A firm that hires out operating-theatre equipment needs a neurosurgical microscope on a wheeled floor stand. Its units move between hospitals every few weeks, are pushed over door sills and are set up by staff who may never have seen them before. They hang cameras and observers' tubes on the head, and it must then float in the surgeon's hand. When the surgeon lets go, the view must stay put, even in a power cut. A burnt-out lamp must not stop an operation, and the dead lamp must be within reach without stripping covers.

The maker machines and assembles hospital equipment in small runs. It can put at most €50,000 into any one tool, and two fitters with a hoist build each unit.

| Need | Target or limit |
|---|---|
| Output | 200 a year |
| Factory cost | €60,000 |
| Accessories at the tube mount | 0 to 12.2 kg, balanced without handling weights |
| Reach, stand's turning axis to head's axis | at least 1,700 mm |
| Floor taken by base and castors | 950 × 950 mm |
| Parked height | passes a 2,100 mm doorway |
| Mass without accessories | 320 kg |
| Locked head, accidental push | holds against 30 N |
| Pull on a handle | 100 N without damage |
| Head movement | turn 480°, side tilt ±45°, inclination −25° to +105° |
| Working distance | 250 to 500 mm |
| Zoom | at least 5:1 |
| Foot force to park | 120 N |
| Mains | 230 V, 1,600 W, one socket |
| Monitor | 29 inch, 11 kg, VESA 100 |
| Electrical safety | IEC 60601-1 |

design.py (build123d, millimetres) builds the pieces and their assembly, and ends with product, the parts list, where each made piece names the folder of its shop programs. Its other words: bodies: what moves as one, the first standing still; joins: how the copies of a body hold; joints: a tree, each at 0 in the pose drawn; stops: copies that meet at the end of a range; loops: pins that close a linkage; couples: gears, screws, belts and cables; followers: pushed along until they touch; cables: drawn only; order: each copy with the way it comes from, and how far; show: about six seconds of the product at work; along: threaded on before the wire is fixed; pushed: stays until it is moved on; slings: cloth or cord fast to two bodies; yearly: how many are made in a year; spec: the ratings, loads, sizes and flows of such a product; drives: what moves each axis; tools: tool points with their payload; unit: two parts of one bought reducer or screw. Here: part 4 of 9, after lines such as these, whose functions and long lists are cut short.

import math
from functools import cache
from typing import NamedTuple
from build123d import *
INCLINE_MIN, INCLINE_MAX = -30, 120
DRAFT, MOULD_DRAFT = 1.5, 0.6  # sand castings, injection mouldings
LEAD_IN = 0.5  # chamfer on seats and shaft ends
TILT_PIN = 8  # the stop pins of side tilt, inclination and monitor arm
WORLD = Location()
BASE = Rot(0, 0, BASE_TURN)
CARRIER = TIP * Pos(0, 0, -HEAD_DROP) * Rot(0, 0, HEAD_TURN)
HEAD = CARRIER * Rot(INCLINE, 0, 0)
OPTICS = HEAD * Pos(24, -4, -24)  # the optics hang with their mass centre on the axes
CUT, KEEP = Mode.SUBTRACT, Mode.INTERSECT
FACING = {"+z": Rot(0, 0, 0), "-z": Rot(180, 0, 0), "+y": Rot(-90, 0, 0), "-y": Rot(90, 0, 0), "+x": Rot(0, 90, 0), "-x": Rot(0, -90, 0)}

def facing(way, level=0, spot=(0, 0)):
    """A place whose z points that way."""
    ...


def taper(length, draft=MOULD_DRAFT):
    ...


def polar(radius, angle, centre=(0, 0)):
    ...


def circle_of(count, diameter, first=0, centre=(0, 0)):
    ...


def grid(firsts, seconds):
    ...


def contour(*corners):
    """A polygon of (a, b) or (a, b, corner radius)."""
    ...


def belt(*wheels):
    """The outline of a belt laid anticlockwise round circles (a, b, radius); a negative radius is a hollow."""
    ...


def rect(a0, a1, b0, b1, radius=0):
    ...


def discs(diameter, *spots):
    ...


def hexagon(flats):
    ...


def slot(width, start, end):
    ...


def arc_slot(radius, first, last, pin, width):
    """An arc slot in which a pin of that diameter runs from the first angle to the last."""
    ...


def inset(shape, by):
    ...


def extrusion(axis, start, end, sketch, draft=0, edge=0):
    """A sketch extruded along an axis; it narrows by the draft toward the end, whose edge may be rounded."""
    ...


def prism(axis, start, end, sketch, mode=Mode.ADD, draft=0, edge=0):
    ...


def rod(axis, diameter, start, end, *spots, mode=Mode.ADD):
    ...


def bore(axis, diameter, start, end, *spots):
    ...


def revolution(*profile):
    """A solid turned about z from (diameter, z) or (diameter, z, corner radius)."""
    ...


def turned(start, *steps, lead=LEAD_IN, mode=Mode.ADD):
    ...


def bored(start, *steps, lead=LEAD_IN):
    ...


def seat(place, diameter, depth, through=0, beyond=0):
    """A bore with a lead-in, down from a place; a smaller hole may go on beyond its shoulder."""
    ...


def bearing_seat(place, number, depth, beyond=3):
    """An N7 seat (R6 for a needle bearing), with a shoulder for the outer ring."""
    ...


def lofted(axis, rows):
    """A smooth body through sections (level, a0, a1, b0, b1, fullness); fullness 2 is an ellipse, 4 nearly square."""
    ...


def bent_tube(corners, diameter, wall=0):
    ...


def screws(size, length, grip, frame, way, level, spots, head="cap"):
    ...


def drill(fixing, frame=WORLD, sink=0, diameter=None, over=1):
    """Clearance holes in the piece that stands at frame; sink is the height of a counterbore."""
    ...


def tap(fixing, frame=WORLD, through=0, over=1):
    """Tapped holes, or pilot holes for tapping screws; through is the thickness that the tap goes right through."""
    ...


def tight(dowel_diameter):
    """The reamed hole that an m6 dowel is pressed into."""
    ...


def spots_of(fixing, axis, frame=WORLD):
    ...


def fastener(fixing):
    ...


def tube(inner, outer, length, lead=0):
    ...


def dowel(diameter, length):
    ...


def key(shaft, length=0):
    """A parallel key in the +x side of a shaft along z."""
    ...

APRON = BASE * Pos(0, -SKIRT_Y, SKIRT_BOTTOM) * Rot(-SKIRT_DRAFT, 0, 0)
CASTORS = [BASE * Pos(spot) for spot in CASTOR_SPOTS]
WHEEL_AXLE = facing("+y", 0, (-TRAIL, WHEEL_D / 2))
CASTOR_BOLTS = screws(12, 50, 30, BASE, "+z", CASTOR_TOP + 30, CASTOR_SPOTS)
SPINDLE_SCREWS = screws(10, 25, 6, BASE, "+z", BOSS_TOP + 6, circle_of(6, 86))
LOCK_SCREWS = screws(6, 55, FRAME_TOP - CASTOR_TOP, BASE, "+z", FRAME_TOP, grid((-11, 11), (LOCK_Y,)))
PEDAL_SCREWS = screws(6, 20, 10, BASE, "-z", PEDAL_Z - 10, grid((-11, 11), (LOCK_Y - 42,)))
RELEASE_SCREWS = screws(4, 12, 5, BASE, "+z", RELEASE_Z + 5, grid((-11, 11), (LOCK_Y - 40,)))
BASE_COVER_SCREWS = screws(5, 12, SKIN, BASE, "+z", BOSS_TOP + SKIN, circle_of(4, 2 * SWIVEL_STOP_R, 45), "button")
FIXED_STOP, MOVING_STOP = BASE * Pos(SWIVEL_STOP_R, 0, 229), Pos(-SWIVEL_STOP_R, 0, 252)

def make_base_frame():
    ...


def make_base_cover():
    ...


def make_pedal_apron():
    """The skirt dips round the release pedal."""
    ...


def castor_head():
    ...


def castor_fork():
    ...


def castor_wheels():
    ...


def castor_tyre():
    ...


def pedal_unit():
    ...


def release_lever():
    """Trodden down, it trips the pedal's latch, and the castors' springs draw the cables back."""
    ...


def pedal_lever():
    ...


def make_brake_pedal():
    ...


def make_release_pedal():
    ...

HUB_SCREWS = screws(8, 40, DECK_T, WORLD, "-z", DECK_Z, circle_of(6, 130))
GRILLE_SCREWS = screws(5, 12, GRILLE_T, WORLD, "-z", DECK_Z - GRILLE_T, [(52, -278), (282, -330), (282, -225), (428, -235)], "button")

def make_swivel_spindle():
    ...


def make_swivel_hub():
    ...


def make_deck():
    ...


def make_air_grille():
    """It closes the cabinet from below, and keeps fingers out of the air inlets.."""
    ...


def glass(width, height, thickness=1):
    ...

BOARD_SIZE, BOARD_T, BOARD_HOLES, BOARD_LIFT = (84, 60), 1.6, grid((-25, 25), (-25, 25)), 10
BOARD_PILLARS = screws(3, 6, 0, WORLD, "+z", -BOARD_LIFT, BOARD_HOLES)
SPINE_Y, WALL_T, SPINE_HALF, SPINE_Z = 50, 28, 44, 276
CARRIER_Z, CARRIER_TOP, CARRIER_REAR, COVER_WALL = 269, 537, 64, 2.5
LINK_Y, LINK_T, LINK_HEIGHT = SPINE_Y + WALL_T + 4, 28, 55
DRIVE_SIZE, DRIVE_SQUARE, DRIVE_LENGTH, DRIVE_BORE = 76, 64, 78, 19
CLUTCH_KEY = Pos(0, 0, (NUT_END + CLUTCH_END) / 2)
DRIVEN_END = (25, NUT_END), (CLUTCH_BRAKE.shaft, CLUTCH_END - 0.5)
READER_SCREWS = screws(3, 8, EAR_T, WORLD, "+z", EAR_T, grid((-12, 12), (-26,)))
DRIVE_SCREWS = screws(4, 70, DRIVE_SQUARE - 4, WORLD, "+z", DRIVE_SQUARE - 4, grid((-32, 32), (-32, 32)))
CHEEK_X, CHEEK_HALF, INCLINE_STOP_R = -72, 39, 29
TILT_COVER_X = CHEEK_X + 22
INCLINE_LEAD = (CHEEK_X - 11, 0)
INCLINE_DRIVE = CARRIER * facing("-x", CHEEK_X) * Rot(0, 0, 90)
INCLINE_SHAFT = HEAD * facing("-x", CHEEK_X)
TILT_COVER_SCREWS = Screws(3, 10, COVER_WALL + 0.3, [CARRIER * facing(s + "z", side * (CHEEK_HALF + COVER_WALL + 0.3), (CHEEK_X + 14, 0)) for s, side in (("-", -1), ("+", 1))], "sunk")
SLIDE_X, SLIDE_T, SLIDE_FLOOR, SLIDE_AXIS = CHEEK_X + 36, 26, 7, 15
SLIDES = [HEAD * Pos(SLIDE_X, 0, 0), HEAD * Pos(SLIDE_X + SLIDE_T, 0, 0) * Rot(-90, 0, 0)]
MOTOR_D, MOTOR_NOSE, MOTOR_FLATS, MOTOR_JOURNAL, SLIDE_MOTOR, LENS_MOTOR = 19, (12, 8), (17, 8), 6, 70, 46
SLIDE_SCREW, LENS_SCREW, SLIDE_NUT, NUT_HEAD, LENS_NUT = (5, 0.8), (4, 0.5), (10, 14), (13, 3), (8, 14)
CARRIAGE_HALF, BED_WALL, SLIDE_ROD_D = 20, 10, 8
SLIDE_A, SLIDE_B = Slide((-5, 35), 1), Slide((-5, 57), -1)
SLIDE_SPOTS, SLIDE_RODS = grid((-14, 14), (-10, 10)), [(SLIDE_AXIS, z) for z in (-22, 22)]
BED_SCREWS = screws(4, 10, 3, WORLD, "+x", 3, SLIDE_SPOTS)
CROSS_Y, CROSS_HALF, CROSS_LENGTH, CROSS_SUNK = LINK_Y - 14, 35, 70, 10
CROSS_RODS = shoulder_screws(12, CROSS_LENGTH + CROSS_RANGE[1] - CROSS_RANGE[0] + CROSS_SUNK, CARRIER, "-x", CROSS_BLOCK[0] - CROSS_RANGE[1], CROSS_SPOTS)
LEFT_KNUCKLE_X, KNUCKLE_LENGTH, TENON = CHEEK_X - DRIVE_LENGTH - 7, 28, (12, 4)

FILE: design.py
@cache
def make_tilt_cheek():
    with BuildPart() as piece:
        h = CHEEK_HALF
        prism("x", CHEEK_X, CHEEK_X + WALL_T, contour((-h, -h, 6), (h + 4, -h, 20), (LINK_Y - 1, -CROSS_HALF, 6), (LINK_Y - 1, CROSS_HALF, 6), (h + 4, h, 20), (-h, h, 6)))
        bearing_seat(facing("-x", CHEEK_X), 6805, WALL_T - 3)
        tap(DRIVE_SCREWS.within(INCLINE_DRIVE), CARRIER)
        bore("x", tight(TILT_PIN), CHEEK_X, CHEEK_X + WALL_T, (INCLINE_STOP_R, 0))
        drill(CROSS_RODS, CARRIER, diameter=16.02, over=0)
        tap(CROSS_RODS, CARRIER, through=WALL_T - CROSS_SUNK, over=0)
        bore("x", SLIDE_NUT[0], CHEEK_X, CHEEK_X + WALL_T, (CROSS_Y, 0))
        tap(READER_SCREWS.within(INCLINE_DRIVE), CARRIER)
        tap(TILT_COVER_SCREWS, CARRIER)
    return piece.part


@cache
def tilt_cover_form(wall):
    h = CHEEK_HALF + 0.3 + COVER_WALL - wall
    return extrusion("x", TILT_COVER_X, LEFT_KNUCKLE_X + 1 + wall, rect(-h, h + 8, -h, h, 8 - wall), MOULD_DRAFT, 6 - wall)


def tilt_cover_notch():
    """Where the cheek leaves the cover."""
    return extrusion("z", -90, 90, contour((TILT_COVER_X, 29), (TILT_COVER_X, 90), (CHEEK_X - 0.5, 90), (CHEEK_X - 0.5, 30)))

@cache
def tilt_moulding():
    with BuildPart() as piece:
        add(tilt_cover_form(0))
        add([tilt_cover_form(COVER_WALL), tilt_cover_notch()], mode=CUT)
        bore("x", 24, LEFT_KNUCKLE_X, CHEEK_X)
    return piece.part


@cache
def make_tilt_cover():
    with BuildPart() as piece:
        add(tilt_moulding())
        bore("z", 14, 30, 50, INCLINE_LEAD)
        drill(TILT_COVER_SCREWS, CARRIER)
    return piece.part


def tenon(start):
    """Two flats on a shaft's end, for the slot in a grip's knuckle."""
    wide, high = TENON
    for side in (-1, 1):
        prism("z", start - 0.5, start + high, rect(side * wide / 2, side * 20, -20, 20), CUT)


@cache
def incline_blank():
    end, face = CHEEK_X - LEFT_KNUCKLE_X, CHEEK_X - SLIDE_X
    with BuildPart() as piece:
        turned(face, (2 * INCLINE_STOP_R + 8, face + 7), (28.55, 3 - WALL_T), *DRIVEN_END, (DRIVE_BORE - 1, end + TENON[1]))
        tap(LEFT_GRIP_SCREW, INCLINE_SHAFT)
    return piece.part


@cache
def make_incline_shaft():
    """The gap in its flange ends the inclination's range on a pin.."""
    face = CHEEK_X - SLIDE_X
    with BuildPart() as piece:
        add(incline_blank())
        add(CLUTCH_KEY * key(22), mode=CUT)
        tenon(CHEEK_X - LEFT_KNUCKLE_X)
        prism("z", face, face + 7, arc_slot(INCLINE_STOP_R, 90 + INCLINE_MIN, 90 + INCLINE_MAX, TILT_PIN, 12), CUT)
        tap(BED_SCREWS.within(SLIDES[0]), INCLINE_SHAFT, through=7)
    return piece.part


def slide_bed(kind):
    low, high = kind.ends
    with BuildPart() as piece:
        prism("x", 0, SLIDE_T - 1.5, rect(low, high, -31, 31, 4))
        prism("x", SLIDE_FLOOR, SLIDE_T, rect(low + BED_WALL, high - BED_WALL, -40, 40), CUT)
        drill(BED_SCREWS, sink=5)
        bore("y", SLIDE_ROD_D - 0.03, low, high, *SLIDE_RODS)
        bore("y", MOTOR_NOSE[0], 0, high if kind.side > 0 else low, (SLIDE_AXIS, 0))
    return piece.part


@cache
def make_slide_bed_a():
    return slide_bed(SLIDE_A)


@cache
def make_slide_bed_b():
    return slide_bed(SLIDE_B)


def slide_rod(kind):
    return dowel(SLIDE_ROD_D, kind.ends[1] - kind.ends[0])


@cache
def make_slide_carriage():
    with BuildPart() as piece:
        prism("x", SLIDE_FLOOR + 0.5, SLIDE_T, rect(-CARRIAGE_HALF, CARRIAGE_HALF, -30, 30, 3))
        bore("y", SLIDE_ROD_D + 0.05, -CARRIAGE_HALF, CARRIAGE_HALF, *SLIDE_RODS)
        tap(BED_SCREWS.within(SLIDES[1]), SLIDES[0])
        bore("y", SLIDE_NUT[0], -CARRIAGE_HALF, CARRIAGE_HALF, (SLIDE_AXIS, 0))
    return piece.part


@cache
def gear_motor(length):
    """A spanner on the flats at its far end seats its nose."""
    with BuildPart() as piece:
        turned(-MOTOR_NOSE[1], (MOTOR_NOSE[0], 0), (MOTOR_D, length), lead=0)
        for side in (-1, 1):
            prism("z", length - MOTOR_FLATS[1], length, rect(-MOTOR_D, MOTOR_D, side * MOTOR_FLATS[0] / 2, side * MOTOR_D), CUT)
        bore("z", MOTOR_JOURNAL + 0.1, -MOTOR_NOSE[1], 0)
    return piece.part


@cache
def lead_screw(kind, length):
    with BuildPart() as piece:
        turned(-length, (kind[0], -MOTOR_NOSE[1]), (MOTOR_JOURNAL, -0.1), lead=0)
    return piece.part


@cache
def slide_nut(head):
    with BuildPart() as piece:
        rod("z", SLIDE_NUT[0], -SLIDE_NUT[1], 0)
        prism("z", 0, head, hexagon(NUT_HEAD[0]))
        bore("z", SLIDE_SCREW[0] + 0.1, -SLIDE_NUT[1], head)
    return piece.part


def lens_nut():
    return tube(LENS_SCREW[0] + 0.1, LENS_NUT[0] - 0.05, LENS_NUT[1])


# ---------------------------------------------------------------- optics

OPTIC = (46, -28)  # the viewing axis
BODY_X, BODY_HALF, BODY_FRONT, BODY_Z, DECK_HEIGHT = -9, 55, -86, -88, (40, 54)
WALL_X = BODY_X + 1
SHELF_Z, FLOOR_Z, SHELF_T = -20, BODY_Z + COVER_WALL, 8
STEREO = [(OPTIC[0] + s * 12, OPTIC[1]) for s in (-1, 1)]
# Each lens carriage runs on two bushes on one rod, is pushed close beside it, and has a slot on a second rod against turning
ROD_SPOT, ZOOM_PUSH, FORK_SPOT = (-33, -14), (-33, 0), (0, -22)  # from the viewing axis
OPTIC_RODS, ZOOM_PUSHES = ([(OPTIC[0] + s * x, OPTIC[1] + y) for s in (1, -1)] for x, y in (ROD_SPOT, ZOOM_PUSH))
FORK_ROD, FOCUS_PUSH = (OPTIC[0], OPTIC[1] + FORK_SPOT[1]), (OPTIC_RODS[1][0], OPTIC_RODS[1][1] - 17)
SHELF_TOP, FLOOR_TOP, LENS_BUSH = SHELF_Z + SHELF_T, FLOOR_Z + SHELF_T, (6, 8, 10)
# Zoom 6:1, afocal: two fixed pairs of f +45, 58 apart, and between them two moving pairs of f -25, each on its own motor;
# from the lower fixed pair they stand at 9.4 and 33.3 at one end, 20 and 38 at 1:1 as drawn, and 25.1 and 51.6 at the other end,
# which gives 1.0x to 12.1x at the main tube.
# Sprung nuts take out the backlash, and a table, calibrated at the works, leads the pairs to 0.01; shelf and deck stop them before they meet
ZOOM_T, ZOOM_GUIDE, ZOOM_SPOTS, LENS_Z = 6, (-3.2, 29.7), (20, 38), (SHELF_Z + 3, DECK_HEIGHT[0] + 1)
ZOOM_Z = [LENS_Z[0] + 2 + along for along in ZOOM_SPOTS]
ZOOMS = [OPTICS * Pos(*OPTIC, z) * Rot(0, 180 * k, 0) for k, z in enumerate(ZOOM_Z)]
ZOOM_FACES = [sorted(z + way * end for end in ZOOM_GUIDE) for z, way in zip(ZOOM_Z, (1, -1))]
ZOOM_RANGES = [(round(SHELF_TOP - low, 1), round(DECK_HEIGHT[0] - high, 1)) for low, high in ZOOM_FACES]
# Varioscope: a fixed front lens of f -150 and a moving lens of f +150; 60 apart they focus at 225 mm, 30 apart at 600 mm
FOCUS_FACES, FOCUS_T, FOCUS_LENS_Z, FRONT_LENS_DEPTH = (-64.5, SHELF_TOP - 25), 12, -61, 14
FOCUS_RANGE = (FLOOR_TOP - FOCUS_FACES[0], SHELF_Z - FOCUS_FACES[1])
LENS_MOTORS, LENS_SCREW_LENGTH = [OPTICS * Pos(*FOCUS_PUSH, SHELF_TOP), *[OPTICS * Pos(*spot, DECK_HEIGHT[1]) for spot in ZOOM_PUSHES]], 52
HEAD_SCREWS = screws(4, 12, 4, HEAD, "+x", SLIDE_X + 2 * SLIDE_T + 4, SLIDE_SPOTS)
FLOOR_SCREWS, SHELF_SCREWS = (screws(4, 12, 4, OPTICS, "-x", WALL_X + 4, grid((-50, 8), (z + SHELF_T / 2,))) for z in (FLOOR_Z, SHELF_Z))
DECK_SCREWS = screws(4, 20, 9, OPTICS, "+z", DECK_HEIGHT[0] + 9, grid((WALL_X + 4,), (-48, 4, 48)))
OBJECTIVE_SCREWS = screws(3, 20, 14 + COVER_WALL, OPTICS, "-z", BODY_Z - 14, circle_of(3, 60, 90, OPTIC))
BODY_SCREWS = screws(3, 10, COVER_WALL, OPTICS, "-z", BODY_Z, grid((10, 80), (60,)), "sunk")
LIGHT_SCREWS = screws(3, 8, 2, OPTICS, "+z", FLOOR_Z + SHELF_T + 2, grid((OPTIC[0] - 28, OPTIC[0] + 28), (44,)))
MODULE_SCREWS = screws(3, 12, 6, OPTICS, "-z", DECK_HEIGHT[1] - 6, grid((8, 84), (-73, 80)))
PORT_SCREWS = screws(4, 40, 31, OPTICS, "-y", BODY_FRONT - 31, grid((52, 74), (47,)))
PORT_AXIS, PORT_BORE, PORT_BLOCK = (BODY_FRONT - 26, 60), 18, (BODY_FRONT - 39, BODY_FRONT, 37, 71)  # the port clears the tilt cover with slide A right back
# Light and lasers enter above the varioscope, which brings them to the point that is in focus
LASERS, LIGHT_Y = [(OPTIC[0] + s * 13, OPTIC[1] - 16) for s in (-1, 1)], OPTIC[1] + 15.5
SPLITTER_Z, SPLITTER_TOP, SPLITTER_HALF, RELAY_Y = 70, 92, 21, 9  # both tubes' axes meet this height, over the zoom and at the relay prism
SIDE_WINDOW, SIDE_PRISM = (STEREO[0][0], PORT_AXIS[1]), (PORT_BORE - 0.1, 20)
KNOB_SPOTS, SERVICE_HOLE = [(-40, 4), (-62, -33), (-44, -70)], (-2, -66)
MODULE_HALF, MODULE_WALL, MODULE_TOP, MODULE_REAR, STOCK = 50, 4, 142, 96, 1.5
FLANK = Pos(BODY_X + 2 * BODY_HALF, 0, DECK_HEIGHT[0]) * Rot(0, MOULD_DRAFT, 0) * Pos(0, 0, -DECK_HEIGHT[0])
MODULE_FLANK = Pos(OPTIC[0] + MODULE_HALF, 0, DECK_HEIGHT[1]) * Rot(0, -DRAFT, 0) * Pos(0, 0, -DECK_HEIGHT[1])
KNOBS = [OPTICS * FLANK * facing("+x", 0, spot) for spot in KNOB_SPOTS] + [OPTICS * MODULE_FLANK * facing("+x", COVER_WALL - MODULE_WALL, (-64, 100))]
PANEL_NUTS = KNOBS[:3] + [KNOBS[3] * Pos(0, 0, MODULE_WALL - COVER_WALL)]
BODY_SIDE = [(-100, BODY_Z), (124, BODY_Z, 6), (110, -18, 10), (80, -16, 6), (70, 60), (-100, 60)]
BAY_START = 68.5  # behind the optics' floor
RIGHT_MOUNT = (30, 0)
RIGHT_KNUCKLE_X = 104
SPINDLE_DOWELS = [(0, -7.25), (0, 7.25)]  # they keep the right grip's spindle from turning
RIGHT_GRIP_SCREW = screws(8, 130, RIGHT_KNUCKLE_X + 18, OPTICS, "+x", RIGHT_KNUCKLE_X + 18, [RIGHT_MOUNT])
LEFT_GRIP_SCREW = screws(8, 30, 18 - TENON[1], HEAD, "-x", LEFT_KNUCKLE_X - 18, [(0, 0)])
RING_SLOPES = (62, 52)  # front and rear, from the vertical
FRONT_RING = OPTICS * Pos(OPTIC[0], -92, 104) * Rot(RING_SLOPES[0], 0, 0)
REAR_RING = OPTICS * Pos(OPTIC[0], 60, 110) * Rot(0, 0, 180) * Rot(RING_SLOPES[1], 0, 0)
RINGS, RING_HEIGHT = [FRONT_RING, REAR_RING], 9
# Each tube hangs in a dovetail: a screw pushes its cone under the ring's lip, and a pin clocks it
DOVETAIL_D, DOVETAIL_Z, DOVETAIL_SLOPE, DOVETAIL_SHIFT, RING_PIN = 52, 1, 14, 2.2, (-30, 0)
RING_SCREWS = screws(3, 14, RING_HEIGHT, WORLD, "+z", RING_HEIGHT, [polar(31.5, a) for a in (60, 135, 225, 300)], "sunk")
RING_D, CLAMP_LENGTH = 72, 25
CLAMP_HEAD = DOVETAIL_D / 2 - taper(RING_HEIGHT / 2 - 1.6 - DOVETAIL_Z, DOVETAIL_SLOPE) + CLAMP_LENGTH
RING_CLAMP = screws(4, CLAMP_LENGTH, CLAMP_HEAD - RING_D / 2, WORLD, "+x", CLAMP_HEAD, [(0, RING_HEIGHT / 2)])
# In each binocular both beams pass a tube lens, a fixed mirror, a mirror in the hinge that turns half as far as the hinge does, and a Porro II prism,
# which erects the image and steps it out to an eye pivot; a rhomboid prism takes it on to the eyepiece
# The hinge tilts through 54 degrees
HINGE_Y, TILT_SWING, DRUM_R, DRUM_WALL, DRUM_WINDOW, POCKET_R = -31, 27, 24.5, 3, (32, 142), 6.5
TUBE_HALF, TUBE_SIDE, TUBE_LENS_Z, BEAM_HOLE = 35, 6, 11, 17
MIRROR_WIDTH, MIRROR_T, FIXED_MIRROR, HINGE_MIRROR, MIRROR_CRANK, MIRROR_AXLE, MIRROR_PIN = 46, 2, 28, 34, 12, 6, 4
BRIDGE_HALF, BRIDGE_Y, BRIDGE_Z, BRIDGE_CHEEK, BRIDGE_FLOOR, PORRO = 52, (-35, 14), (26, 48.5), (TUBE_HALF + 0.3, 46), 2, 20
TORQUE_INSERT, TORQUE_SHAFT, EYE_SEAT, EYE_PIVOT_D, EYE_BORE = (12, 10), 6, 6, (23.5, 25, 31), 21
EYE_FACE = BRIDGE_Z[1] + EYE_SEAT
EYE_PLATE_SCREWS = screws(3, 12, EYE_SEAT, WORLD, "+z", EYE_FACE, grid((-48, 48), (7,)) + grid((-44, 44), (-28,)), "sunk")


class Binocular(NamedTuple):
    """A tube, in its ring's frame; tilts count upward from the ring's axis."""
    ring: Location
    hinge_z: float
    slant: float  # the middle of the tilt, and the rise of the beam from the fixed mirror to the hinge
    tilt: float
    corners: tuple  # of the side view, as (y, z, radius)
    hollow: tuple  # a pocket that lightens it
    screw_spots: tuple

    @property
    def hinge(self):
        return HINGE_Y, self.hinge_z

    @property
    def axle(self):
        """The hinge mirror's; it lies on the circle that the driving pin runs on, which halves the angle."""
        return polar(MIRROR_CRANK, 225 - self.slant, self.hinge)

    @property
    def throat(self):
        """The hollow between drum and body, into which the bridge's edge dips."""
        return polar(DRUM_R + POCKET_R + 0.2, 44 - self.slant, self.hinge)

    @property
    def fold(self):
        return Pos(0, 0, self.hinge_z + HINGE_Y * math.tan(math.radians(self.slant))) * Rot(135 - self.slant / 2, 0, 0)

    @property
    def bridge(self):
        return self.ring * Pos(0, *self.hinge) * Rot(-self.tilt, 0, 0)

    @property
    def carrier(self):
        return self.ring * Pos(0, *self.axle) * Rot(-45 - (self.slant + self.tilt) / 2, 0, 0)

    @property
    def lid_screws(self):
        return screws(3, 12, TUBE_SIDE, self.ring, "+x", TUBE_HALF, self.screw_spots, "sunk")

    @property
    def limits(self):
        return self.slant - TILT_SWING - self.tilt, self.slant + TILT_SWING - self.tilt


MAIN_TUBE = Binocular(FRONT_RING, RING_HEIGHT + DRUM_R, 11, 4, ((50, 15, 6), (70, 32, 6), (53, 63, 6)), ((32, 19.5), (49, 19.5), (65, 33), (55, 49), (16, 40)), ((3, 38), (19.5, 14.5), (53, 62)))
REAR_TUBE = Binocular(REAR_RING, 47, -15, -37, ((-30, 15, 6), (39, 15, 6), (14, 60, 6), (-1, 74, 6)), ((24, 19.5), (21.5, 34)), ((-28, 15), (38, 15), (0, 72)))
TUBES = {"Main": MAIN_TUBE, "Rear": REAR_TUBE}
MIRROR_PIN_SPOT = polar(MIRROR_CRANK, 45)
TORQUE_PLACES = [kind.bridge * facing(way, side * BRIDGE_CHEEK[1]) for kind in TUBES.values() for way, side in (("+x", -1), ("-x", 1))]
# Each prism housing swings about its beam, for eyes 53 to 75 apart
EYE_SPAN, EYE_OFFSET, EYE_SWING, EYE_STOP_R, EYE_PLATE_T = 64, 22, 15, 19.5, 3
EYES = [kind.bridge * Pos(side * EYE_SPAN / 2, -EYE_OFFSET, EYE_FACE) for kind in TUBES.values() for side in (-1, 1)]
EYE_PIVOTS = [eye * Pos(0, EYE_OFFSET, 0) for eye in EYES]
PRISM_LENGTH, EYEPIECE_D, EYEPIECE_DEPTH, RHOMBOID, RHOMBOID_WIDTH = 40, 30, 10, 22, 25  # the prism and the cup's floor pass the eyepiece's whole field of 21
RHOMBOID_TOP = PRISM_LENGTH - EYEPIECE_DEPTH - 2
READOUT_SPOT = (OPTIC[0] + 4, -34)
READOUT = OPTICS * facing("-y", BODY_FRONT + taper(DECK_HEIGHT[0] - READOUT_SPOT[1]), READOUT_SPOT) * Rot(MOULD_DRAFT, 0, 0)
OPTICS_BOARD = OPTICS * facing("-z", DECK_HEIGHT[0] - BOARD_LIFT, (OPTIC[0], 36))
DECK_LEADS, REAR_LEADS = (82, -5), [(35, 0), (57, 0)]


@cache
def make_optics_wall():
    """It carries the optics, and closes the cover's open side."""
    with BuildPart() as piece:
        prism("x", WALL_X, WALL_X + SHELF_T, contour(*BODY_SIDE) & rect(-58, 140, BODY_Z, DECK_HEIGHT[0]))
        for fixing in (HEAD_SCREWS, SHELF_SCREWS, FLOOR_SCREWS):
            drill(fixing, OPTICS, sink=5)
        tap(DECK_SCREWS, OPTICS)
        tap(RIGHT_GRIP_SCREW, OPTICS, through=SHELF_T)
        bore("x", 3.02, WALL_X, WALL_X + SHELF_T, *[(RIGHT_MOUNT[0] + y, RIGHT_MOUNT[1]) for _, y in SPINDLE_DOWELS])
    return piece.part


@cache
def make_optics_floor():
    top = FLOOR_Z + SHELF_T
    with BuildPart() as piece:
        prism("z", FLOOR_Z, top, contour((0, -68, 4), (88, -68, 14), (88, 66, 4), (0, 66, 4)))
        seat(facing("+z", top, OPTIC), 50, SHELF_T)
        bore("z", 6.02, FLOOR_Z, top, *OPTIC_RODS)
        tap(FLOOR_SCREWS, OPTICS)
        for fixing in (OBJECTIVE_SCREWS, BODY_SCREWS, LIGHT_SCREWS):
            tap(fixing, OPTICS, through=SHELF_T)
    return piece.part


@cache
def make_optics_shelf():
    top = SHELF_Z + SHELF_T
    with BuildPart() as piece:
        prism("z", SHELF_Z, top, contour((0, -58, 2), (60, -58, 10), (69, -69, 8), (89, -69, 10), (89, 16, 4), (0, 16, 2)))
        for spot in STEREO:
            seat(facing("+z", top, spot), 20, 5, 17, 3)
        bore("z", 6.02, SHELF_Z, top, *OPTIC_RODS, FORK_ROD)
        bore("z", 6.1, SHELF_Z, top, *LASERS)
        bore("z", MOTOR_NOSE[0], SHELF_Z, top, FOCUS_PUSH)
        tap(SHELF_SCREWS, OPTICS)
    return piece.part


def rod_slot(spot, guide):
    """It points at the guide rod."""
    along = (Vector(guide) - Vector(spot)).normalized()
    return slot(6.03, *[tuple(Vector(spot) + along * s)[:2] for s in (-1, 1)])


@cache
def make_zoom_carriage():
    """The upper one is the lower one turned over."""
    low, high = ZOOM_GUIDE
    pair = [(x - OPTIC[0], 0) for x, _ in STEREO]
    with BuildPart() as piece:
        prism("z", -ZOOM_T / 2, ZOOM_T / 2, belt((*ZOOM_PUSH, 6), (*ROD_SPOT, 6.5), (*FORK_SPOT, 7), (*pair[1], 13), (*pair[0], 13)))
        prism("z", low, high, belt((*ZOOM_PUSH, 6), (*ROD_SPOT, 6.5)))
        bore("z", LENS_BUSH[1], low, high, ROD_SPOT)
        prism("z", low, high, rod_slot(FORK_SPOT, ROD_SPOT), CUT)
        for spot in pair:
            seat(facing("+z", ZOOM_T / 2, spot), 20, 5, 17, 1)
        for way, level in (("+z", high), ("-z", low)):
            seat(facing(way, level, ZOOM_PUSH), *LENS_NUT, LENS_SCREW[0] + 1, high - low)
    return piece.part


@cache
def make_focus_carriage():
    (low, high), (left, right) = FOCUS_FACES, OPTIC_RODS
    plate = discs(60, OPTIC) + belt((*left, 8), (*OPTIC, 20)) + belt((*OPTIC, 20), (*FOCUS_PUSH, 7), (*right, 7))
    with BuildPart() as piece:
        prism("z", low, low + FOCUS_T, inset(inset(plate, -8), 8))
        prism("z", low, high, belt((*FOCUS_PUSH, 7), (*right, 7)))
        bore("z", LENS_BUSH[1], low, high, right)
        prism("z", low, high, rod_slot(left, right), CUT)
        seat(facing("+z", low + FOCUS_T, OPTIC), 50, low + FOCUS_T - FOCUS_LENS_Z, 46, FOCUS_LENS_Z - low)
        seat(facing("+z", high, FOCUS_PUSH), *LENS_NUT, LENS_SCREW[0] + 1, high - low)
    return piece.part


@cache
def lens(diameter, rim, hollow=False):
    crown = -diameter / 12 if hollow else diameter / 25
    with BuildPart() as piece:
        with BuildSketch(Plane.XZ):
            with BuildLine():
                Polyline((0, rim + crown), (0, 0), (diameter / 2, 0), (diameter / 2, rim))
                TangentArc((0, rim + crown), (diameter / 2, rim), tangent=(1, 0))
            make_face()
        revolve(axis=Axis.Z)
    return piece.part


@cache
def make_optics_deck():
    low, high = DECK_HEIGHT
    with BuildPart() as piece:
        prism("z", low, high, rect(WALL_X, BODY_X + 2 * BODY_HALF, BODY_FRONT, MODULE_REAR + 2, 5))
        for spot in STEREO:
            seat(facing("+z", high, spot), 20, high - LENS_Z[1], 17, LENS_Z[1] - low)
        bore("z", 5.97, low, high, *OPTIC_RODS, FORK_ROD)
        bore("z", MOTOR_NOSE[0], low, high, *ZOOM_PUSHES)
        bore("z", 16, low, high, DECK_LEADS)
        drill(DECK_SCREWS, OPTICS)
        prism("z", low + DECK_SCREWS.grip, high, Sketch() + [slot(9, (x, y), (x - 9, y)) for x, y in spots_of(DECK_SCREWS, "z", OPTICS)], CUT)
        drill(MODULE_SCREWS, OPTICS, sink=9)
        tap(PORT_SCREWS, OPTICS)
        tap(BOARD_PILLARS.within(OPTICS_BOARD), OPTICS)
    return piece.part


@cache
def make_objective_cell():
    frame = OPTICS * Pos(*OPTIC, BODY_Z)
    with BuildPart() as piece:
        turned(-18, (69, 0), lead=1)
        bored(-18, (46, -FRONT_LENS_DEPTH), (50, 0))
        drill(OBJECTIVE_SCREWS, frame, sink=5)
    return piece.part


@cache
def illuminator():
    """Its mirror stands just behind the two viewing beams' rims, and sends the light down through the varioscope."""
    top, roof = FLOOR_TOP, SHELF_Z - 0.5
    with BuildPart() as piece:
        prism("x", OPTIC[0] - 18, OPTIC[0] + 18, contour((13, top), (60, top), (60, top + 40, 4), (36, top + 40), (27, roof), (13, roof)))
        prism("x", OPTIC[0] - 7, OPTIC[0] + 7, contour((LIGHT_Y - 7, roof - 14), (14, roof - 14), (14, roof), (LIGHT_Y + 5, roof), (LIGHT_Y - 7, roof - 12)))
        bore("z", 11, roof - 14, roof - 13, (OPTIC[0], LIGHT_Y))
        prism("z", top, top + 2, rect(OPTIC[0] - 34, OPTIC[0] + 34, 36, 52, 3))
        rod("y", 16, 60, 68, (OPTIC[0], top + 22))
        drill(LIGHT_SCREWS, OPTICS)
    return piece.part


@cache
def prism_block():
    """It turns both beams to the main tube, and gives a share to the camera above; its knob sends the assistant's share to the rear or to the side."""
    return extrusion("z", DECK_HEIGHT[1], SPLITTER_TOP, rect(OPTIC[0] - SPLITTER_HALF, OPTIC[0] + SPLITTER_HALF, OPTIC[1] - 17, OPTIC[1] + 20, 1))


@cache
def relay_prism():
    """It turns the assistant's two beams up to the rear tube."""
    low, high = DECK_HEIGHT[1], 2 * SPLITTER_Z - DECK_HEIGHT[1]
    lean = taper(SPLITTER_Z - low, 90 - RING_SLOPES[1])
    return extrusion("x", OPTIC[0] - SPLITTER_HALF, OPTIC[0] + SPLITTER_HALF, contour((RELAY_Y - 15, low), (RELAY_Y + 15 + lean, low), (RELAY_Y + 15 - lean, high), (RELAY_Y - 15, high)))


@cache
def camera():
    return extrusion("z", SPLITTER_TOP, SPLITTER_TOP + 29, rect(OPTIC[0] - 14.5, OPTIC[0] + 14.5, OPTIC[1] - 14.5, OPTIC[1] + 14.5, 2))


@cache
def body_column(wall):
    left, right, front = BODY_X + wall, BODY_X + 2 * BODY_HALF - wall, BODY_FRONT + wall
    return extrusion("z", DECK_HEIGHT[0], BODY_Z + wall, contour((left, front, 28 - wall), (right, front, 16 - wall), (right, 140), (left, 140)), MOULD_DRAFT)


def body_room(wall):
    """What the core forms, from above."""
    return body_column(wall) & extrusion("x", -20, 120, contour((-100, BODY_Z), (BAY_START - 1.5, BODY_Z), (BAY_START, DECK_HEIGHT[0]), (-100, DECK_HEIGHT[0])))


def body_bay(wall):
    """The room in the rear, which a slide forms from the open side."""
    return body_column(wall) & extrusion("x", -1, 100, inset(contour(*BODY_SIDE), wall) & rect(60, 140, BODY_Z, 60), MOULD_DRAFT)


def body_opening(far=-20):
    return extrusion("z", BODY_Z - 30, DECK_HEIGHT[0], contour((0.2, -58.4), (0.2, 160), (far, 160), (far, -58.4 + far / 20)))


@cache
def optics_moulding():
    with BuildPart() as piece:
        add(body_column(0))
        prism("x", -20, 120, contour(*BODY_SIDE), KEEP)
        add(FLANK * extrusion("x", -1, 1, contour((-22, BODY_Z + 2), (120, BODY_Z + 2, 4), (107, -21, 8), (40, -19, 90), (-22, -58, 10))))
        add([body_room(COVER_WALL), body_bay(COVER_WALL), body_opening()], mode=CUT)
        add(OPTICS.inverse() * READOUT * Pos(0, 0, -1) * glass(19.4, 33.4, 3), mode=CUT)
        bore("z", 50, BODY_Z, FLOOR_Z, OPTIC)
        bore("x", 20.6, 94, 106, RIGHT_MOUNT)
        bore("x", 7, 94, 106, SERVICE_HOLE)
        bore("y", 6, BODY_FRONT, BODY_FRONT + 5, READOUT_SPOT)
        add([OPTICS.inverse() * place * extrusion("z", -4, 1, discs(7.3)) for place in KNOBS[:3]], mode=CUT)
        drill(BODY_SCREWS, OPTICS)
        drill(OBJECTIVE_SCREWS, OPTICS)
    return piece.part


@cache
def make_optics_cover():
    with BuildPart() as piece:
        add(optics_moulding())
        bore("y", 16, 100, 130, (OPTIC[0], FLOOR_Z + SHELF_T + 22))
        bore("y", 14, 60, 90, *REAR_LEADS)
    return piece.part


def beyond(place, level=0):
    """All that lies before a seat's face."""
    return OPTICS.inverse() * place * extrusion("z", level, 90, rect(-90, 90, -130, 130))


@cache
def module_form(wall, stock=0):
    """A wedge with a face for each binocular tube; its front stands out over the port block."""
    half, low = MODULE_HALF - wall + taper(STOCK, DRAFT), DECK_HEIGHT[1] - STOCK
    with BuildPart() as piece:
        prism("z", low, MODULE_TOP - wall, rect(OPTIC[0] - half, OPTIC[0] + half, -130, MODULE_REAR - wall), draft=DRAFT)
        add([beyond(ring, stock - wall) for ring in RINGS], mode=CUT)
        fillet(piece.edges().group_by(Axis.Z)[-1], 9 - wall)
        prism("x", -20, 120, rect(-140, BODY_FRONT + wall, 40, 72 + wall), CUT)
    return piece.part


@cache
def module_room():
    with BuildPart() as piece:
        add(module_form(MODULE_WALL))
        pads = [rect(x - 5, x + 12, y - 6, y + 6, 4) if x > OPTIC[0] else rect(x - 12, x + 5, y - 6, y + 6, 4) for x, y in spots_of(MODULE_SCREWS, "z", OPTICS)]
        prism("z", DECK_HEIGHT[1] - STOCK, DECK_HEIGHT[1] + 11, Sketch() + pads, CUT)
        for ring in RINGS:
            add(OPTICS.inverse() * ring * extrusion("z", -2, -9, discs(11, *spots_of(RING_SCREWS, "z")), 10), mode=CUT)
    return piece.part


@cache
def make_top_module():
    with BuildPart() as piece:
        add(module_form(0, STOCK))
        add([module_room(), *map(beyond, RINGS)], mode=CUT)
        prism("z", 40, DECK_HEIGHT[1], rect(-20, 120, -140, 140), CUT)
        for ring in RINGS:
            add(OPTICS.inverse() * ring * extrusion("z", -5, 0, discs(19, (-12, 0), (12, 0))), mode=CUT)
        tap(MODULE_SCREWS, OPTICS)
        tap(RING_SCREWS.within(*RINGS), OPTICS)
        bore("y", 10, BODY_FRONT, BODY_FRONT + MODULE_WALL + 1, SIDE_WINDOW)
        add(OPTICS.inverse() * KNOBS[3] * extrusion("z", -4, 3, discs(7.3)), mode=CUT)
    return piece.part


def dovetail(start, play=0):
    """The cone of a tube's foot, from a height in its ring up to the ring's face."""
    across = lambda z: DOVETAIL_D + play - 2 * taper(z - DOVETAIL_Z, DOVETAIL_SLOPE)
    return revolution((0, start), (across(start), start), (across(RING_HEIGHT), RING_HEIGHT), (0, RING_HEIGHT))


@cache
def ring_blank():
    with BuildPart() as piece:
        turned(0, (RING_D, RING_HEIGHT))
        add(dovetail(0, 0.08), mode=CUT)
    return piece.part


@cache
def make_tube_ring():
    """Its lip is cut away on the screw's side, where the tube goes in."""
    with BuildPart() as piece:
        add(ring_blank())
        bore("z", DOVETAIL_D + 0.4, 0, RING_HEIGHT, (DOVETAIL_SHIFT, 0))
        bore("z", tight(4), 0, RING_HEIGHT, RING_PIN)
        drill(RING_SCREWS)
        tap(RING_CLAMP, through=8)
    return piece.part


def clamp_screw():
    return revolution((0, -CLAMP_LENGTH), (3.2, -CLAMP_LENGTH), (4, 0.4 - CLAMP_LENGTH), (4, 0), (10, 0, 0.5), (10, 6, 1), (0, 6))


def tube_outline(kind):
    return belt((*kind.hinge, DRUM_R), *kind.corners, (*kind.throat, -POCKET_R))


def tube_room(kind):
    """The beams' way, with the face that the fixed mirror is cemented to, and the window in the drum."""
    spot = lambda along, before: tuple((kind.fold * Pos(0, along, before)).position)[1:]
    behind = contour(*[spot(along, before) for along, before in ((-60, -MIRROR_T), (60, -MIRROR_T), (60, -40), (-60, -40))])
    first, last = (angle - kind.slant for angle in DRUM_WINDOW)
    window = contour(kind.hinge, *[polar(DRUM_R + 6, angle, kind.hinge) for angle in (first, 50 - kind.slant, 90 - kind.slant, last)])
    way = belt((*kind.hinge, DRUM_R - DRUM_WALL), (0, 23, 10), (*spot(0, 0), 12)) - behind
    return way + window + discs(2 * POCKET_R, spot(2.5 - FIXED_MIRROR / 2, -1))

def binocular(kind):
    """The fixed half of a tube, open toward its lid. The arc slot in its wall ends the tilt."""
    floor, face = TUBE_SIDE - TUBE_HALF, TUBE_HALF - TUBE_SIDE
    with BuildPart() as piece:
        prism("x", -TUBE_HALF, face, tube_outline(kind))
        add(dovetail(DOVETAIL_Z))
        prism("x", floor, face, tube_room(kind), CUT)
        prism("x", floor, face, belt(*[(*spot, POCKET_R) for spot in kind.hollow]), CUT)
        prism("x", -TUBE_HALF, floor, Pos(kind.hinge) * arc_slot(MIRROR_CRANK, 45 - kind.slant - TILT_SWING, 45 - kind.slant + TILT_SWING, MIRROR_PIN, MIRROR_PIN + 1), CUT)
        bore("x", tight(MIRROR_AXLE), -TUBE_HALF, floor, kind.axle)
        bore("x", TORQUE_SHAFT, -TUBE_HALF, floor, kind.hinge)
        for x, _ in STEREO:
            seat(facing("-z", DOVETAIL_Z, (x - OPTIC[0], 0)), 20, TUBE_LENS_Z - DOVETAIL_Z, BEAM_HOLE, 8)
        prism("z", RING_HEIGHT, RING_HEIGHT + 2.5, slot(4.1, RING_PIN, (RING_PIN[0] - DOVETAIL_SHIFT - 0.2, 0)), CUT)
        tap(kind.lid_screws, kind.ring)
    return piece.part


@cache
def make_main_tube():
    return binocular(MAIN_TUBE)


@cache
def make_rear_tube():
    return binocular(REAR_TUBE)


def tube_lid(kind):
    with BuildPart() as piece:
        prism("x", TUBE_HALF - TUBE_SIDE, TUBE_HALF, tube_outline(kind))
        bore("x", MIRROR_AXLE + 0.02, 0, TUBE_HALF, kind.axle)
        bore("x", TORQUE_SHAFT, 0, TUBE_HALF, kind.hinge)
        drill(kind.lid_screws, kind.ring)
    return piece.part


@cache
def make_main_lid():
    return tube_lid(MAIN_TUBE)


@cache
def make_rear_lid():
    return tube_lid(REAR_TUBE)


@cache
def plane_mirror(length):
    return extrusion("z", -MIRROR_T, 0, rect(-MIRROR_WIDTH / 2, MIRROR_WIDTH / 2, -length / 2, length / 2))


@cache
def make_mirror_carrier():
    """The bridge's pin runs in the slot of its arm.."""
    half, reach = TUBE_HALF - TUBE_SIDE - 0.1, 2 * MIRROR_CRANK
    hub, right, left = (0, 0, 5.5), *[(side * (HINGE_MIRROR / 2 - 2), MIRROR_CRANK - MIRROR_T - 1.5, 1.5) for side in (1, -1)]
    with BuildPart() as piece:
        prism("x", -half, half, belt(hub, right, left))
        prism("x", -half, 4 - half, belt(hub, right, (0, reach + 1, 4.5), left))
        bore("x", MIRROR_AXLE + 0.03, -half, half)
        prism("x", -half, 4 - half, slot(MIRROR_PIN + 0.03, (0, reach - 1.5), (0, reach + 0.5)), CUT)
    return piece.part


@cache
def make_tube_bridge():
    """The tilting half of a tube: a box for the two prisms, on cheeks that straddle the drum."""
    (back, front), (low, high), (inner, outer) = BRIDGE_Y, BRIDGE_Z, BRIDGE_CHEEK
    with BuildPart() as piece:
        prism("z", low, high, rect(-BRIDGE_HALF, BRIDGE_HALF, back, front, 5))
        for side in (-1, 1):
            prism("x", side * inner, side * outer, belt((0, 0, 17), (front - 4.2, low + 0.5, 4), (back + 1, low + 0.6, 1)))
            seat(facing("+x" if side > 0 else "-x", side * outer), TORQUE_INSERT[0], outer - inner + 1)
        prism("z", low + BRIDGE_FLOOR, high, contour((44, -11, 8.5), (44, 12, 6), (-44, 12, 6), (-44, -11, 8.5), (-24, -32, 8.5), (24, -32, 8.5)), CUT)
        bore("z", PORRO - 1, low, high, *[(x - OPTIC[0], 0) for x, _ in STEREO])
        bore("x", tight(MIRROR_PIN), -outer, -inner, MIRROR_PIN_SPOT)
        tap(EYE_PLATE_SCREWS)
    return piece.part


@cache
def porro_prism(side):
    """The beam comes in from below, goes back, outward and forward, and leaves upward."""
    half, middle = PORRO / 2, side * (EYE_SPAN - PORRO) / 2
    with BuildPart() as piece:
        prism("x", middle - side * PORRO, middle, contour((-half, 0), (half, 0), (-half, PORRO)))
        prism("z", 0, PORRO, contour((middle - PORRO, -half), (middle, -half - PORRO), (middle + PORRO, -half)))
        prism("x", middle, middle + side * PORRO, contour((-half, 0), (half, PORRO), (-half, PORRO)))
    return piece.part


@cache
def make_eye_plate():
    """It closes the bridge, and carries both eye pivots with their stop pins."""
    with BuildPart() as piece:
        prism("z", BRIDGE_Z[1], EYE_FACE, rect(-BRIDGE_HALF, BRIDGE_HALF, BRIDGE_Y[0], BRIDGE_Y[1] + 3, 5))
        for diameter, y in ((EYE_PIVOT_D[0], 0), (tight(3), -EYE_STOP_R)):
            bore("z", diameter, BRIDGE_Z[1], EYE_FACE, *grid((-EYE_SPAN / 2, EYE_SPAN / 2), (y,)))
        drill(EYE_PLATE_SCREWS)
    return piece.part


def torque_insert():
    return tube(TORQUE_SHAFT + 0.1, TORQUE_INSERT[0] + 0.05, TORQUE_INSERT[1], 0.3)


def torque_shaft():
    return dowel(TORQUE_SHAFT + 0.05, BRIDGE_CHEEK[1] - TUBE_HALF + TUBE_SIDE)


@cache
def tube_bellows(name):
    """It keeps dust and stray light out of the drum's window; one fold is drawn on each side."""
    kind = TUBES[name]
    top = [Vector(tuple((kind.ring.inverse() * kind.bridge * Pos(0, y, BRIDGE_Z[0])).position)[1:]) for y in (BRIDGE_Y[1] - 1, -22)]
    feet = [Vector(polar(POCKET_R + 1.5, -35 - kind.slant, kind.throat)), Vector(polar(DRUM_R - 1, DRUM_WINDOW[1] + 12 - kind.slant, kind.hinge))]
    folds = [(a + b) / 2 + (b - a).cross(Vector(0, 0, 0.15)) for a, b in ((feet[0], top[0]), (top[1], feet[1]))]
    section = contour(kind.hinge, *[tuple(p)[:2] for p in (feet[0], folds[0], *top, folds[1], feet[1])])
    with BuildPart() as piece:
        prism("x", 1 - TUBE_HALF, TUBE_HALF - 1, section - tube_outline(kind))
        prism("x", 2 - TUBE_HALF, TUBE_HALF - 2, inset(section, 0.8), CUT)
        add(kind.ring.inverse() * kind.bridge * extrusion("z", BRIDGE_Z[0] - 1, BRIDGE_Z[0], rect(2 - TUBE_HALF, TUBE_HALF - 2, -16, 11)), mode=CUT)
    return piece.part


def prism_outline(wall=0):
    return belt((0, 0, 22 - wall), (0, 26, 25 - wall))


@cache
def prism_form(wall):
    return extrusion("z", EYE_PLATE_T, PRISM_LENGTH - wall, prism_outline(wall), 3, 4 - wall)


@cache
def make_prism_plate():
    """It turns on the hollow pivot, as far as its slot lets the stop pin go."""
    with BuildPart() as piece:
        prism("z", 0, EYE_PLATE_T, prism_outline() - Pos(0, EYE_OFFSET) * arc_slot(EYE_STOP_R, 270 - EYE_SWING, 270 + EYE_SWING, 3, 3.4))
        bore("z", EYE_PIVOT_D[1], 0, EYE_PLATE_T, (0, EYE_OFFSET))
    return piece.part


@cache
def make_eye_pivot():
    """Its head leaves a millimetre to the wave spring.."""
    with BuildPart() as piece:
        turned(-EYE_SEAT, (EYE_PIVOT_D[0] + 0.04, 0), (EYE_PIVOT_D[1] - 0.04, EYE_PLATE_T + 1), (EYE_PIVOT_D[2], EYE_PLATE_T + 2.5), lead=0.3)
        bore("z", EYE_BORE, -EYE_SEAT, EYE_PLATE_T + 2.5)
    return piece.part


@cache
def rhomboid():
    """It steps the beam from the pivot across to the eyepiece."""
    half, low = RHOMBOID / 2, RHOMBOID_TOP - RHOMBOID
    return extrusion("x", -RHOMBOID_WIDTH / 2, RHOMBOID_WIDTH / 2, contour((half, low), (EYE_OFFSET + half, low), (EYE_OFFSET - half, RHOMBOID_TOP), (-half, RHOMBOID_TOP)))


@cache
def prism_moulding():
    """A shell round the eyepiece's cup, whose floor carries the prism."""
    floor = PRISM_LENGTH - EYEPIECE_DEPTH
    with BuildPart() as piece:
        add(prism_form(0))
        add(prism_form(2), mode=CUT)
        add(revolution((0, RHOMBOID_TOP), (33, RHOMBOID_TOP), (33.4, PRISM_LENGTH - 1.5), (0, PRISM_LENGTH - 1.5)))
        prism("z", PRISM_LENGTH, floor, discs(EYEPIECE_D - 0.7), CUT, draft=1)
        prism("z", floor, RHOMBOID_TOP, discs(RHOMBOID), CUT, draft=1)
    return piece.part


@cache
def make_prism_housing():
    with BuildPart() as piece:
        add(prism_moulding())
        bore("z", EYEPIECE_D - 0.06, PRISM_LENGTH - EYEPIECE_DEPTH + 0.5, PRISM_LENGTH)
    return piece.part


@cache
def eyepiece():
    d, end = EYEPIECE_D, 1 - EYEPIECE_DEPTH
    return revolution((0, end), (d - 0.2, end), (d - 0.2, -8), (d, -7), (d, -3), (d - 0.2, -2), (d - 0.2, 0), (35, 0), (35, 12), (37, 13), (37, 26), (33, 27), (33, 31), (38, 35), (38, 44, 2), (31, 44), (24, 37), (0, 38))


@cache
def make_port_block():
    """The window, the prism and the port lie at one height."""
    with BuildPart() as piece:
        prism("x", BODY_X, BODY_X + 2 * BODY_HALF, rect(*PORT_BLOCK, 5))
        bore("x", PORT_BORE, BODY_X, SIDE_WINDOW[0] + SIDE_PRISM[1] / 2, PORT_AXIS)
        bore("y", 10, PORT_AXIS[0] + 2, BODY_FRONT, SIDE_WINDOW)
        bore("x", PORT_BORE, BODY_X + 2 * BODY_HALF - 14, BODY_X + 2 * BODY_HALF, PORT_AXIS)
        drill(PORT_SCREWS, OPTICS, sink=9)
    return piece.part


@cache
def make_side_port():
    """The side observer's port; the assistant's tube is not fitted."""
    with BuildPart() as piece:
        turned(-16, (PORT_BORE + 0.05, 0), (34, 20), (42, 56), (48, 84))
        bored(-16, (13, 56), (34, 84))
    return piece.part


@cache
def make_port_cap():
    with BuildPart() as piece:
        turned(-10, (PORT_BORE + 0.05, 0), (35, 12), lead=1)
    return piece.part


@cache
def encoder_body():
    with BuildPart() as piece:
        turned(-10, (10, -COVER_WALL), (7, 3.5), lead=0)
        bore("z", 4.1, -8, 3.5)
    return piece.part


@cache
def panel_nut():
    return extrusion("z", 0, 1.8, hexagon(10) - discs(7))


def encoder_shaft():
    return extrusion("z", -7.9, 14, discs(4)) - extrusion("z", 6, 14, rect(1.3, 3, -3, 3))


@cache
def make_knob():
    with BuildPart() as piece:
        prism("z", 2.5, 20, discs(35), draft=5, edge=3)
        prism("z", 22, 6, discs(7.4, *circle_of(10, 38)), CUT, draft=1)
        prism("z", 2.5, 17.8, discs(28.4), CUT, draft=4, edge=1)
        prism("z", 18, 4, discs(8.4), draft=1)
        add(revolution((0, 4), (4.4, 4), (4.3, 7), (3.94, 7), (3.94, 14.5), (3.6, 17.8), (0, 17.8)), mode=CUT)
        prism("z", 7, 17.8, rect(1.3, 2.4, -1.8, 1.8))  # for the shaft's flat
    return piece.part


# ---------------------------------------------------------------- grips

GRIP_ARM_D, GRIP_ARM_WALL, GRIP_ARM_END, GRIP_LENGTH, GRIP_WALL, GRIP_SEAM = 16, 2, 12, 160, 2.2, 5.5
FINGER_HOLLOWS = grid((38,), (-92, -114, -136))
RIGHT_GRIP, LEFT_GRIP = (202, 92, 0), (-240, 90, -24)
KNUCKLE_PLACES = [OPTICS * facing("+x", RIGHT_KNUCKLE_X, RIGHT_MOUNT), HEAD * facing("-x", LEFT_KNUCKLE_X)]
RIGHT_ARM_X, LEFT_ARM_X = RIGHT_KNUCKLE_X + KNUCKLE_LENGTH / 2, LEFT_KNUCKLE_X - KNUCKLE_LENGTH / 2
RIGHT_ARM_PATH = [(RIGHT_ARM_X, RIGHT_MOUNT[0] + 8, 0), (RIGHT_ARM_X, RIGHT_GRIP[1], 0, 32), (RIGHT_GRIP[0] + GRIP_ARM_END, *RIGHT_GRIP[1:])]
LEFT_ARM_PATH = [(LEFT_ARM_X, 8, 0), (LEFT_ARM_X, 41, 0, 24), (LEFT_GRIP[0], 41, LEFT_GRIP[2], 24), (LEFT_GRIP[0], LEFT_GRIP[1] + GRIP_ARM_END, LEFT_GRIP[2])]
GRIPS = [OPTICS * Pos(RIGHT_GRIP) * Rot(0, 0, -90), HEAD * Pos(LEFT_GRIP)]
GRIP_ROWS = [(15, -15, 15, -22, 5, 2.4), (7, -20, 20, -25, 18, 2.6), (-14, -22, 22, -22, 30, 2.8), (-40, -21, 21, -16, 29, 2.8), (-66, -20, 20, -13, 27, 2.6),
             (-90, -18, 18, -14, 25, 2.3), (-120, -19, 19, -15, 26, 2.3), (-148, -18, 18, -13, 24, 2.3), (-GRIP_LENGTH, -15, 15, -9, 20, 2.3)]
GRIP_KEYS = [facing("-y", y, (x, z)) for y, z in ((-21, -22), (-17, -38)) for x in (-8, 8)] + [facing("-y", -16, (0, -56))] + [facing("+y", 28, (0, z)) for z in (-52, -68)]


@cache
def grip_spindle_blank():
    return tube(9, 20, RIGHT_KNUCKLE_X + TENON[1], LEAD_IN)


@cache
def make_grip_spindle():
    with BuildPart() as piece:
        add(grip_spindle_blank())
        tenon(RIGHT_KNUCKLE_X)
        bore("z", tight(3), 0, 6, *SPINDLE_DOWELS)
    return piece.part


@cache
def knuckle_blank():
    with BuildPart() as piece:
        turned(0, (36, KNUCKLE_LENGTH), lead=1.5)
        bored(0, (9, 18), (14, KNUCKLE_LENGTH))
    return piece.part


@cache
def make_grip_knuckle():
    wide, deep = TENON
    with BuildPart() as piece:
        add(knuckle_blank())
        prism("z", 0, deep, rect(-wide / 2 - 0.02, wide / 2 + 0.02, -20, 20), CUT)
        bore("y", GRIP_ARM_D + 0.1, 8, 20, (0, KNUCKLE_LENGTH / 2))
    return piece.part


@cache
def make_right_grip_arm():
    return bent_tube(RIGHT_ARM_PATH, GRIP_ARM_D, GRIP_ARM_WALL)


@cache
def make_left_grip_arm():
    return bent_tube(LEFT_ARM_PATH, GRIP_ARM_D, GRIP_ARM_WALL)


@cache
def grip_form(wall):
    (top, *_, top_y0, top_y1, _), (foot, *_, foot_y0, foot_y1, _) = GRIP_ROWS[0], GRIP_ROWS[-1]
    ridges = [((a + b) / 2, z - side * (wall + 0.1), side) for a, b, z, side in ((top_y0, top_y1, top, 1), (foot_y0, foot_y1, foot, -1))]
    ends = [(y + side * k * 50, z - side * taper(abs(k) * 50, 2)) for y, z, side in ridges for k in (-1, 0, 1)]
    with BuildPart() as piece:
        add(lofted("z", [(z, x0 + wall, x1 - wall, y0 + wall, y1 - wall, full) for z, x0, x1, y0, y1, full in GRIP_ROWS]))
        prism("x", -30, 30, contour(*ends), KEEP)
        bore("x", 30 + 2 * wall, -30, 30, *FINGER_HOLLOWS)
    return piece.part


def grip_side(way, reach=70):
    """All that lies on one side of the seam, which follows the grip's widest line."""
    head = [((y0 + y1) / 2, z) for z, _, _, y0, y1, _ in GRIP_ROWS[:2]]
    foot = -GRIP_LENGTH - reach
    return extrusion("x", -reach, reach, contour((head[0][0], reach), *head, (GRIP_SEAM, -10), (GRIP_SEAM, foot), (way * reach, foot), (way * reach, reach)))


def grip_half(way, keys):
    add(grip_form(0))
    add(grip_form(GRIP_WALL), mode=CUT)
    add(grip_side(way), mode=KEEP)
    add([place * extrusion("z", -12, 8, discs(7.1)) for place in keys], mode=CUT)


@cache
def make_grip_front():
    with BuildPart() as piece:
        grip_half(-1, GRIP_KEYS[:5])
        add(extrusion("y", -30, 0, discs(GRIP_ARM_D + 5), 1) & grip_form(GRIP_WALL / 2))
        prism("y", -30, 1, discs(GRIP_ARM_D + 0.6), CUT, draft=0.5)
        bore("y", 4, -30, -10, (0, -14))  # for the lead
    return piece.part


@cache
def make_grip_back():
    with BuildPart() as piece:
        grip_half(1, GRIP_KEYS[5:])
        socket = extrusion("y", 30, 3, discs(GRIP_ARM_D + 5), 1) - extrusion("y", 2, 31, discs(GRIP_ARM_D + 0.5), 0.5)
        add(socket & grip_form(GRIP_WALL / 2))  # it takes the arm's end, so that both walls carry the hand's force
    return piece.part


@cache
def push_button():
    with BuildPart() as piece:
        prism("z", -9, 3, discs(7), edge=2)
    return piece.part


if __name__ == "__main__":
    assembly = Compound(children=[
        BASE * make_base_frame(),  # Base frame-1
        CASTORS[0] * castor_head(),  # Castor head-1
        CASTORS[0] * castor_fork(),  # Castor fork-1
        CASTORS[0] * WHEEL_AXLE * castor_wheels(),  # Castor wheels-1
        *[CASTORS[0] * WHEEL_AXLE * FACING[side] * castor_tyre() for side in ("+z", "-z")],  # Castor tyre
        CASTORS[1] * castor_head(),  # Castor head-2
        CASTORS[1] * castor_fork(),  # Castor fork-2
        CASTORS[1] * WHEEL_AXLE * castor_wheels(),  # Castor wheels-2
        *[CASTORS[1] * WHEEL_AXLE * FACING[side] * castor_tyre() for side in ("+z", "-z")],  # Castor tyre
        CASTORS[2] * castor_head(),  # Castor head-3
        CASTORS[2] * castor_fork(),  # Castor fork-3
        CASTORS[2] * WHEEL_AXLE * castor_wheels(),  # Castor wheels-3
        *[CASTORS[2] * WHEEL_AXLE * FACING[side] * castor_tyre() for side in ("+z", "-z")],  # Castor tyre
        CASTORS[3] * castor_head(),  # Castor head-4
        CASTORS[3] * castor_fork(),  # Castor fork-4
        CASTORS[3] * WHEEL_AXLE * castor_wheels(),  # Castor wheels-4
        *[CASTORS[3] * WHEEL_AXLE * FACING[side] * castor_tyre() for side in ("+z", "-z")],  # Castor tyre
        *[place * fastener(CASTOR_BOLTS) for place in CASTOR_BOLTS.places],  # Castor bolt
        BASE * pedal_unit(),  # Pedal unit-1
        BASE * pedal_lever(),  # Pedal lever-1
        BASE * release_lever(),  # Release lever-1
        BASE * make_brake_pedal(),  # Brake pedal-1
        *[place * fastener(PEDAL_SCREWS) for place in PEDAL_SCREWS.places],  # Pedal screw
        BASE * make_release_pedal(),  # Release pedal-1
        *[place * fastener(RELEASE_SCREWS) for place in RELEASE_SCREWS.places],  # Release screw
        *[place * fastener(LOCK_SCREWS) for place in LOCK_SCREWS.places],  # Lock screw
        BASE * make_base_cover(),  # Base cover-1
        APRON * make_pedal_apron(),  # Pedal apron-1
        *[place * fastener(BASE_COVER_SCREWS) for place in BASE_COVER_SCREWS.places],  # Base cover screw
        FIXED_STOP * dowel(12, 36),  # Dowel 12x36-1
        BASE * make_swivel_spindle(),  # Swivel spindle-1
        *[place * fastener(SPINDLE_SCREWS) for place in SPINDLE_SCREWS.places],  # Spindle screw
        WORLD * make_deck(),  # Deck-1
        WORLD * make_air_grille(),  # Air grille-1
        *[place * fastener(GRILLE_SCREWS) for place in GRILLE_SCREWS.places],  # Grille screw
        WORLD * make_swivel_hub(),  # Swivel hub-1
        *[place * fastener(HUB_SCREWS) for place in HUB_SCREWS.places],  # Hub screw
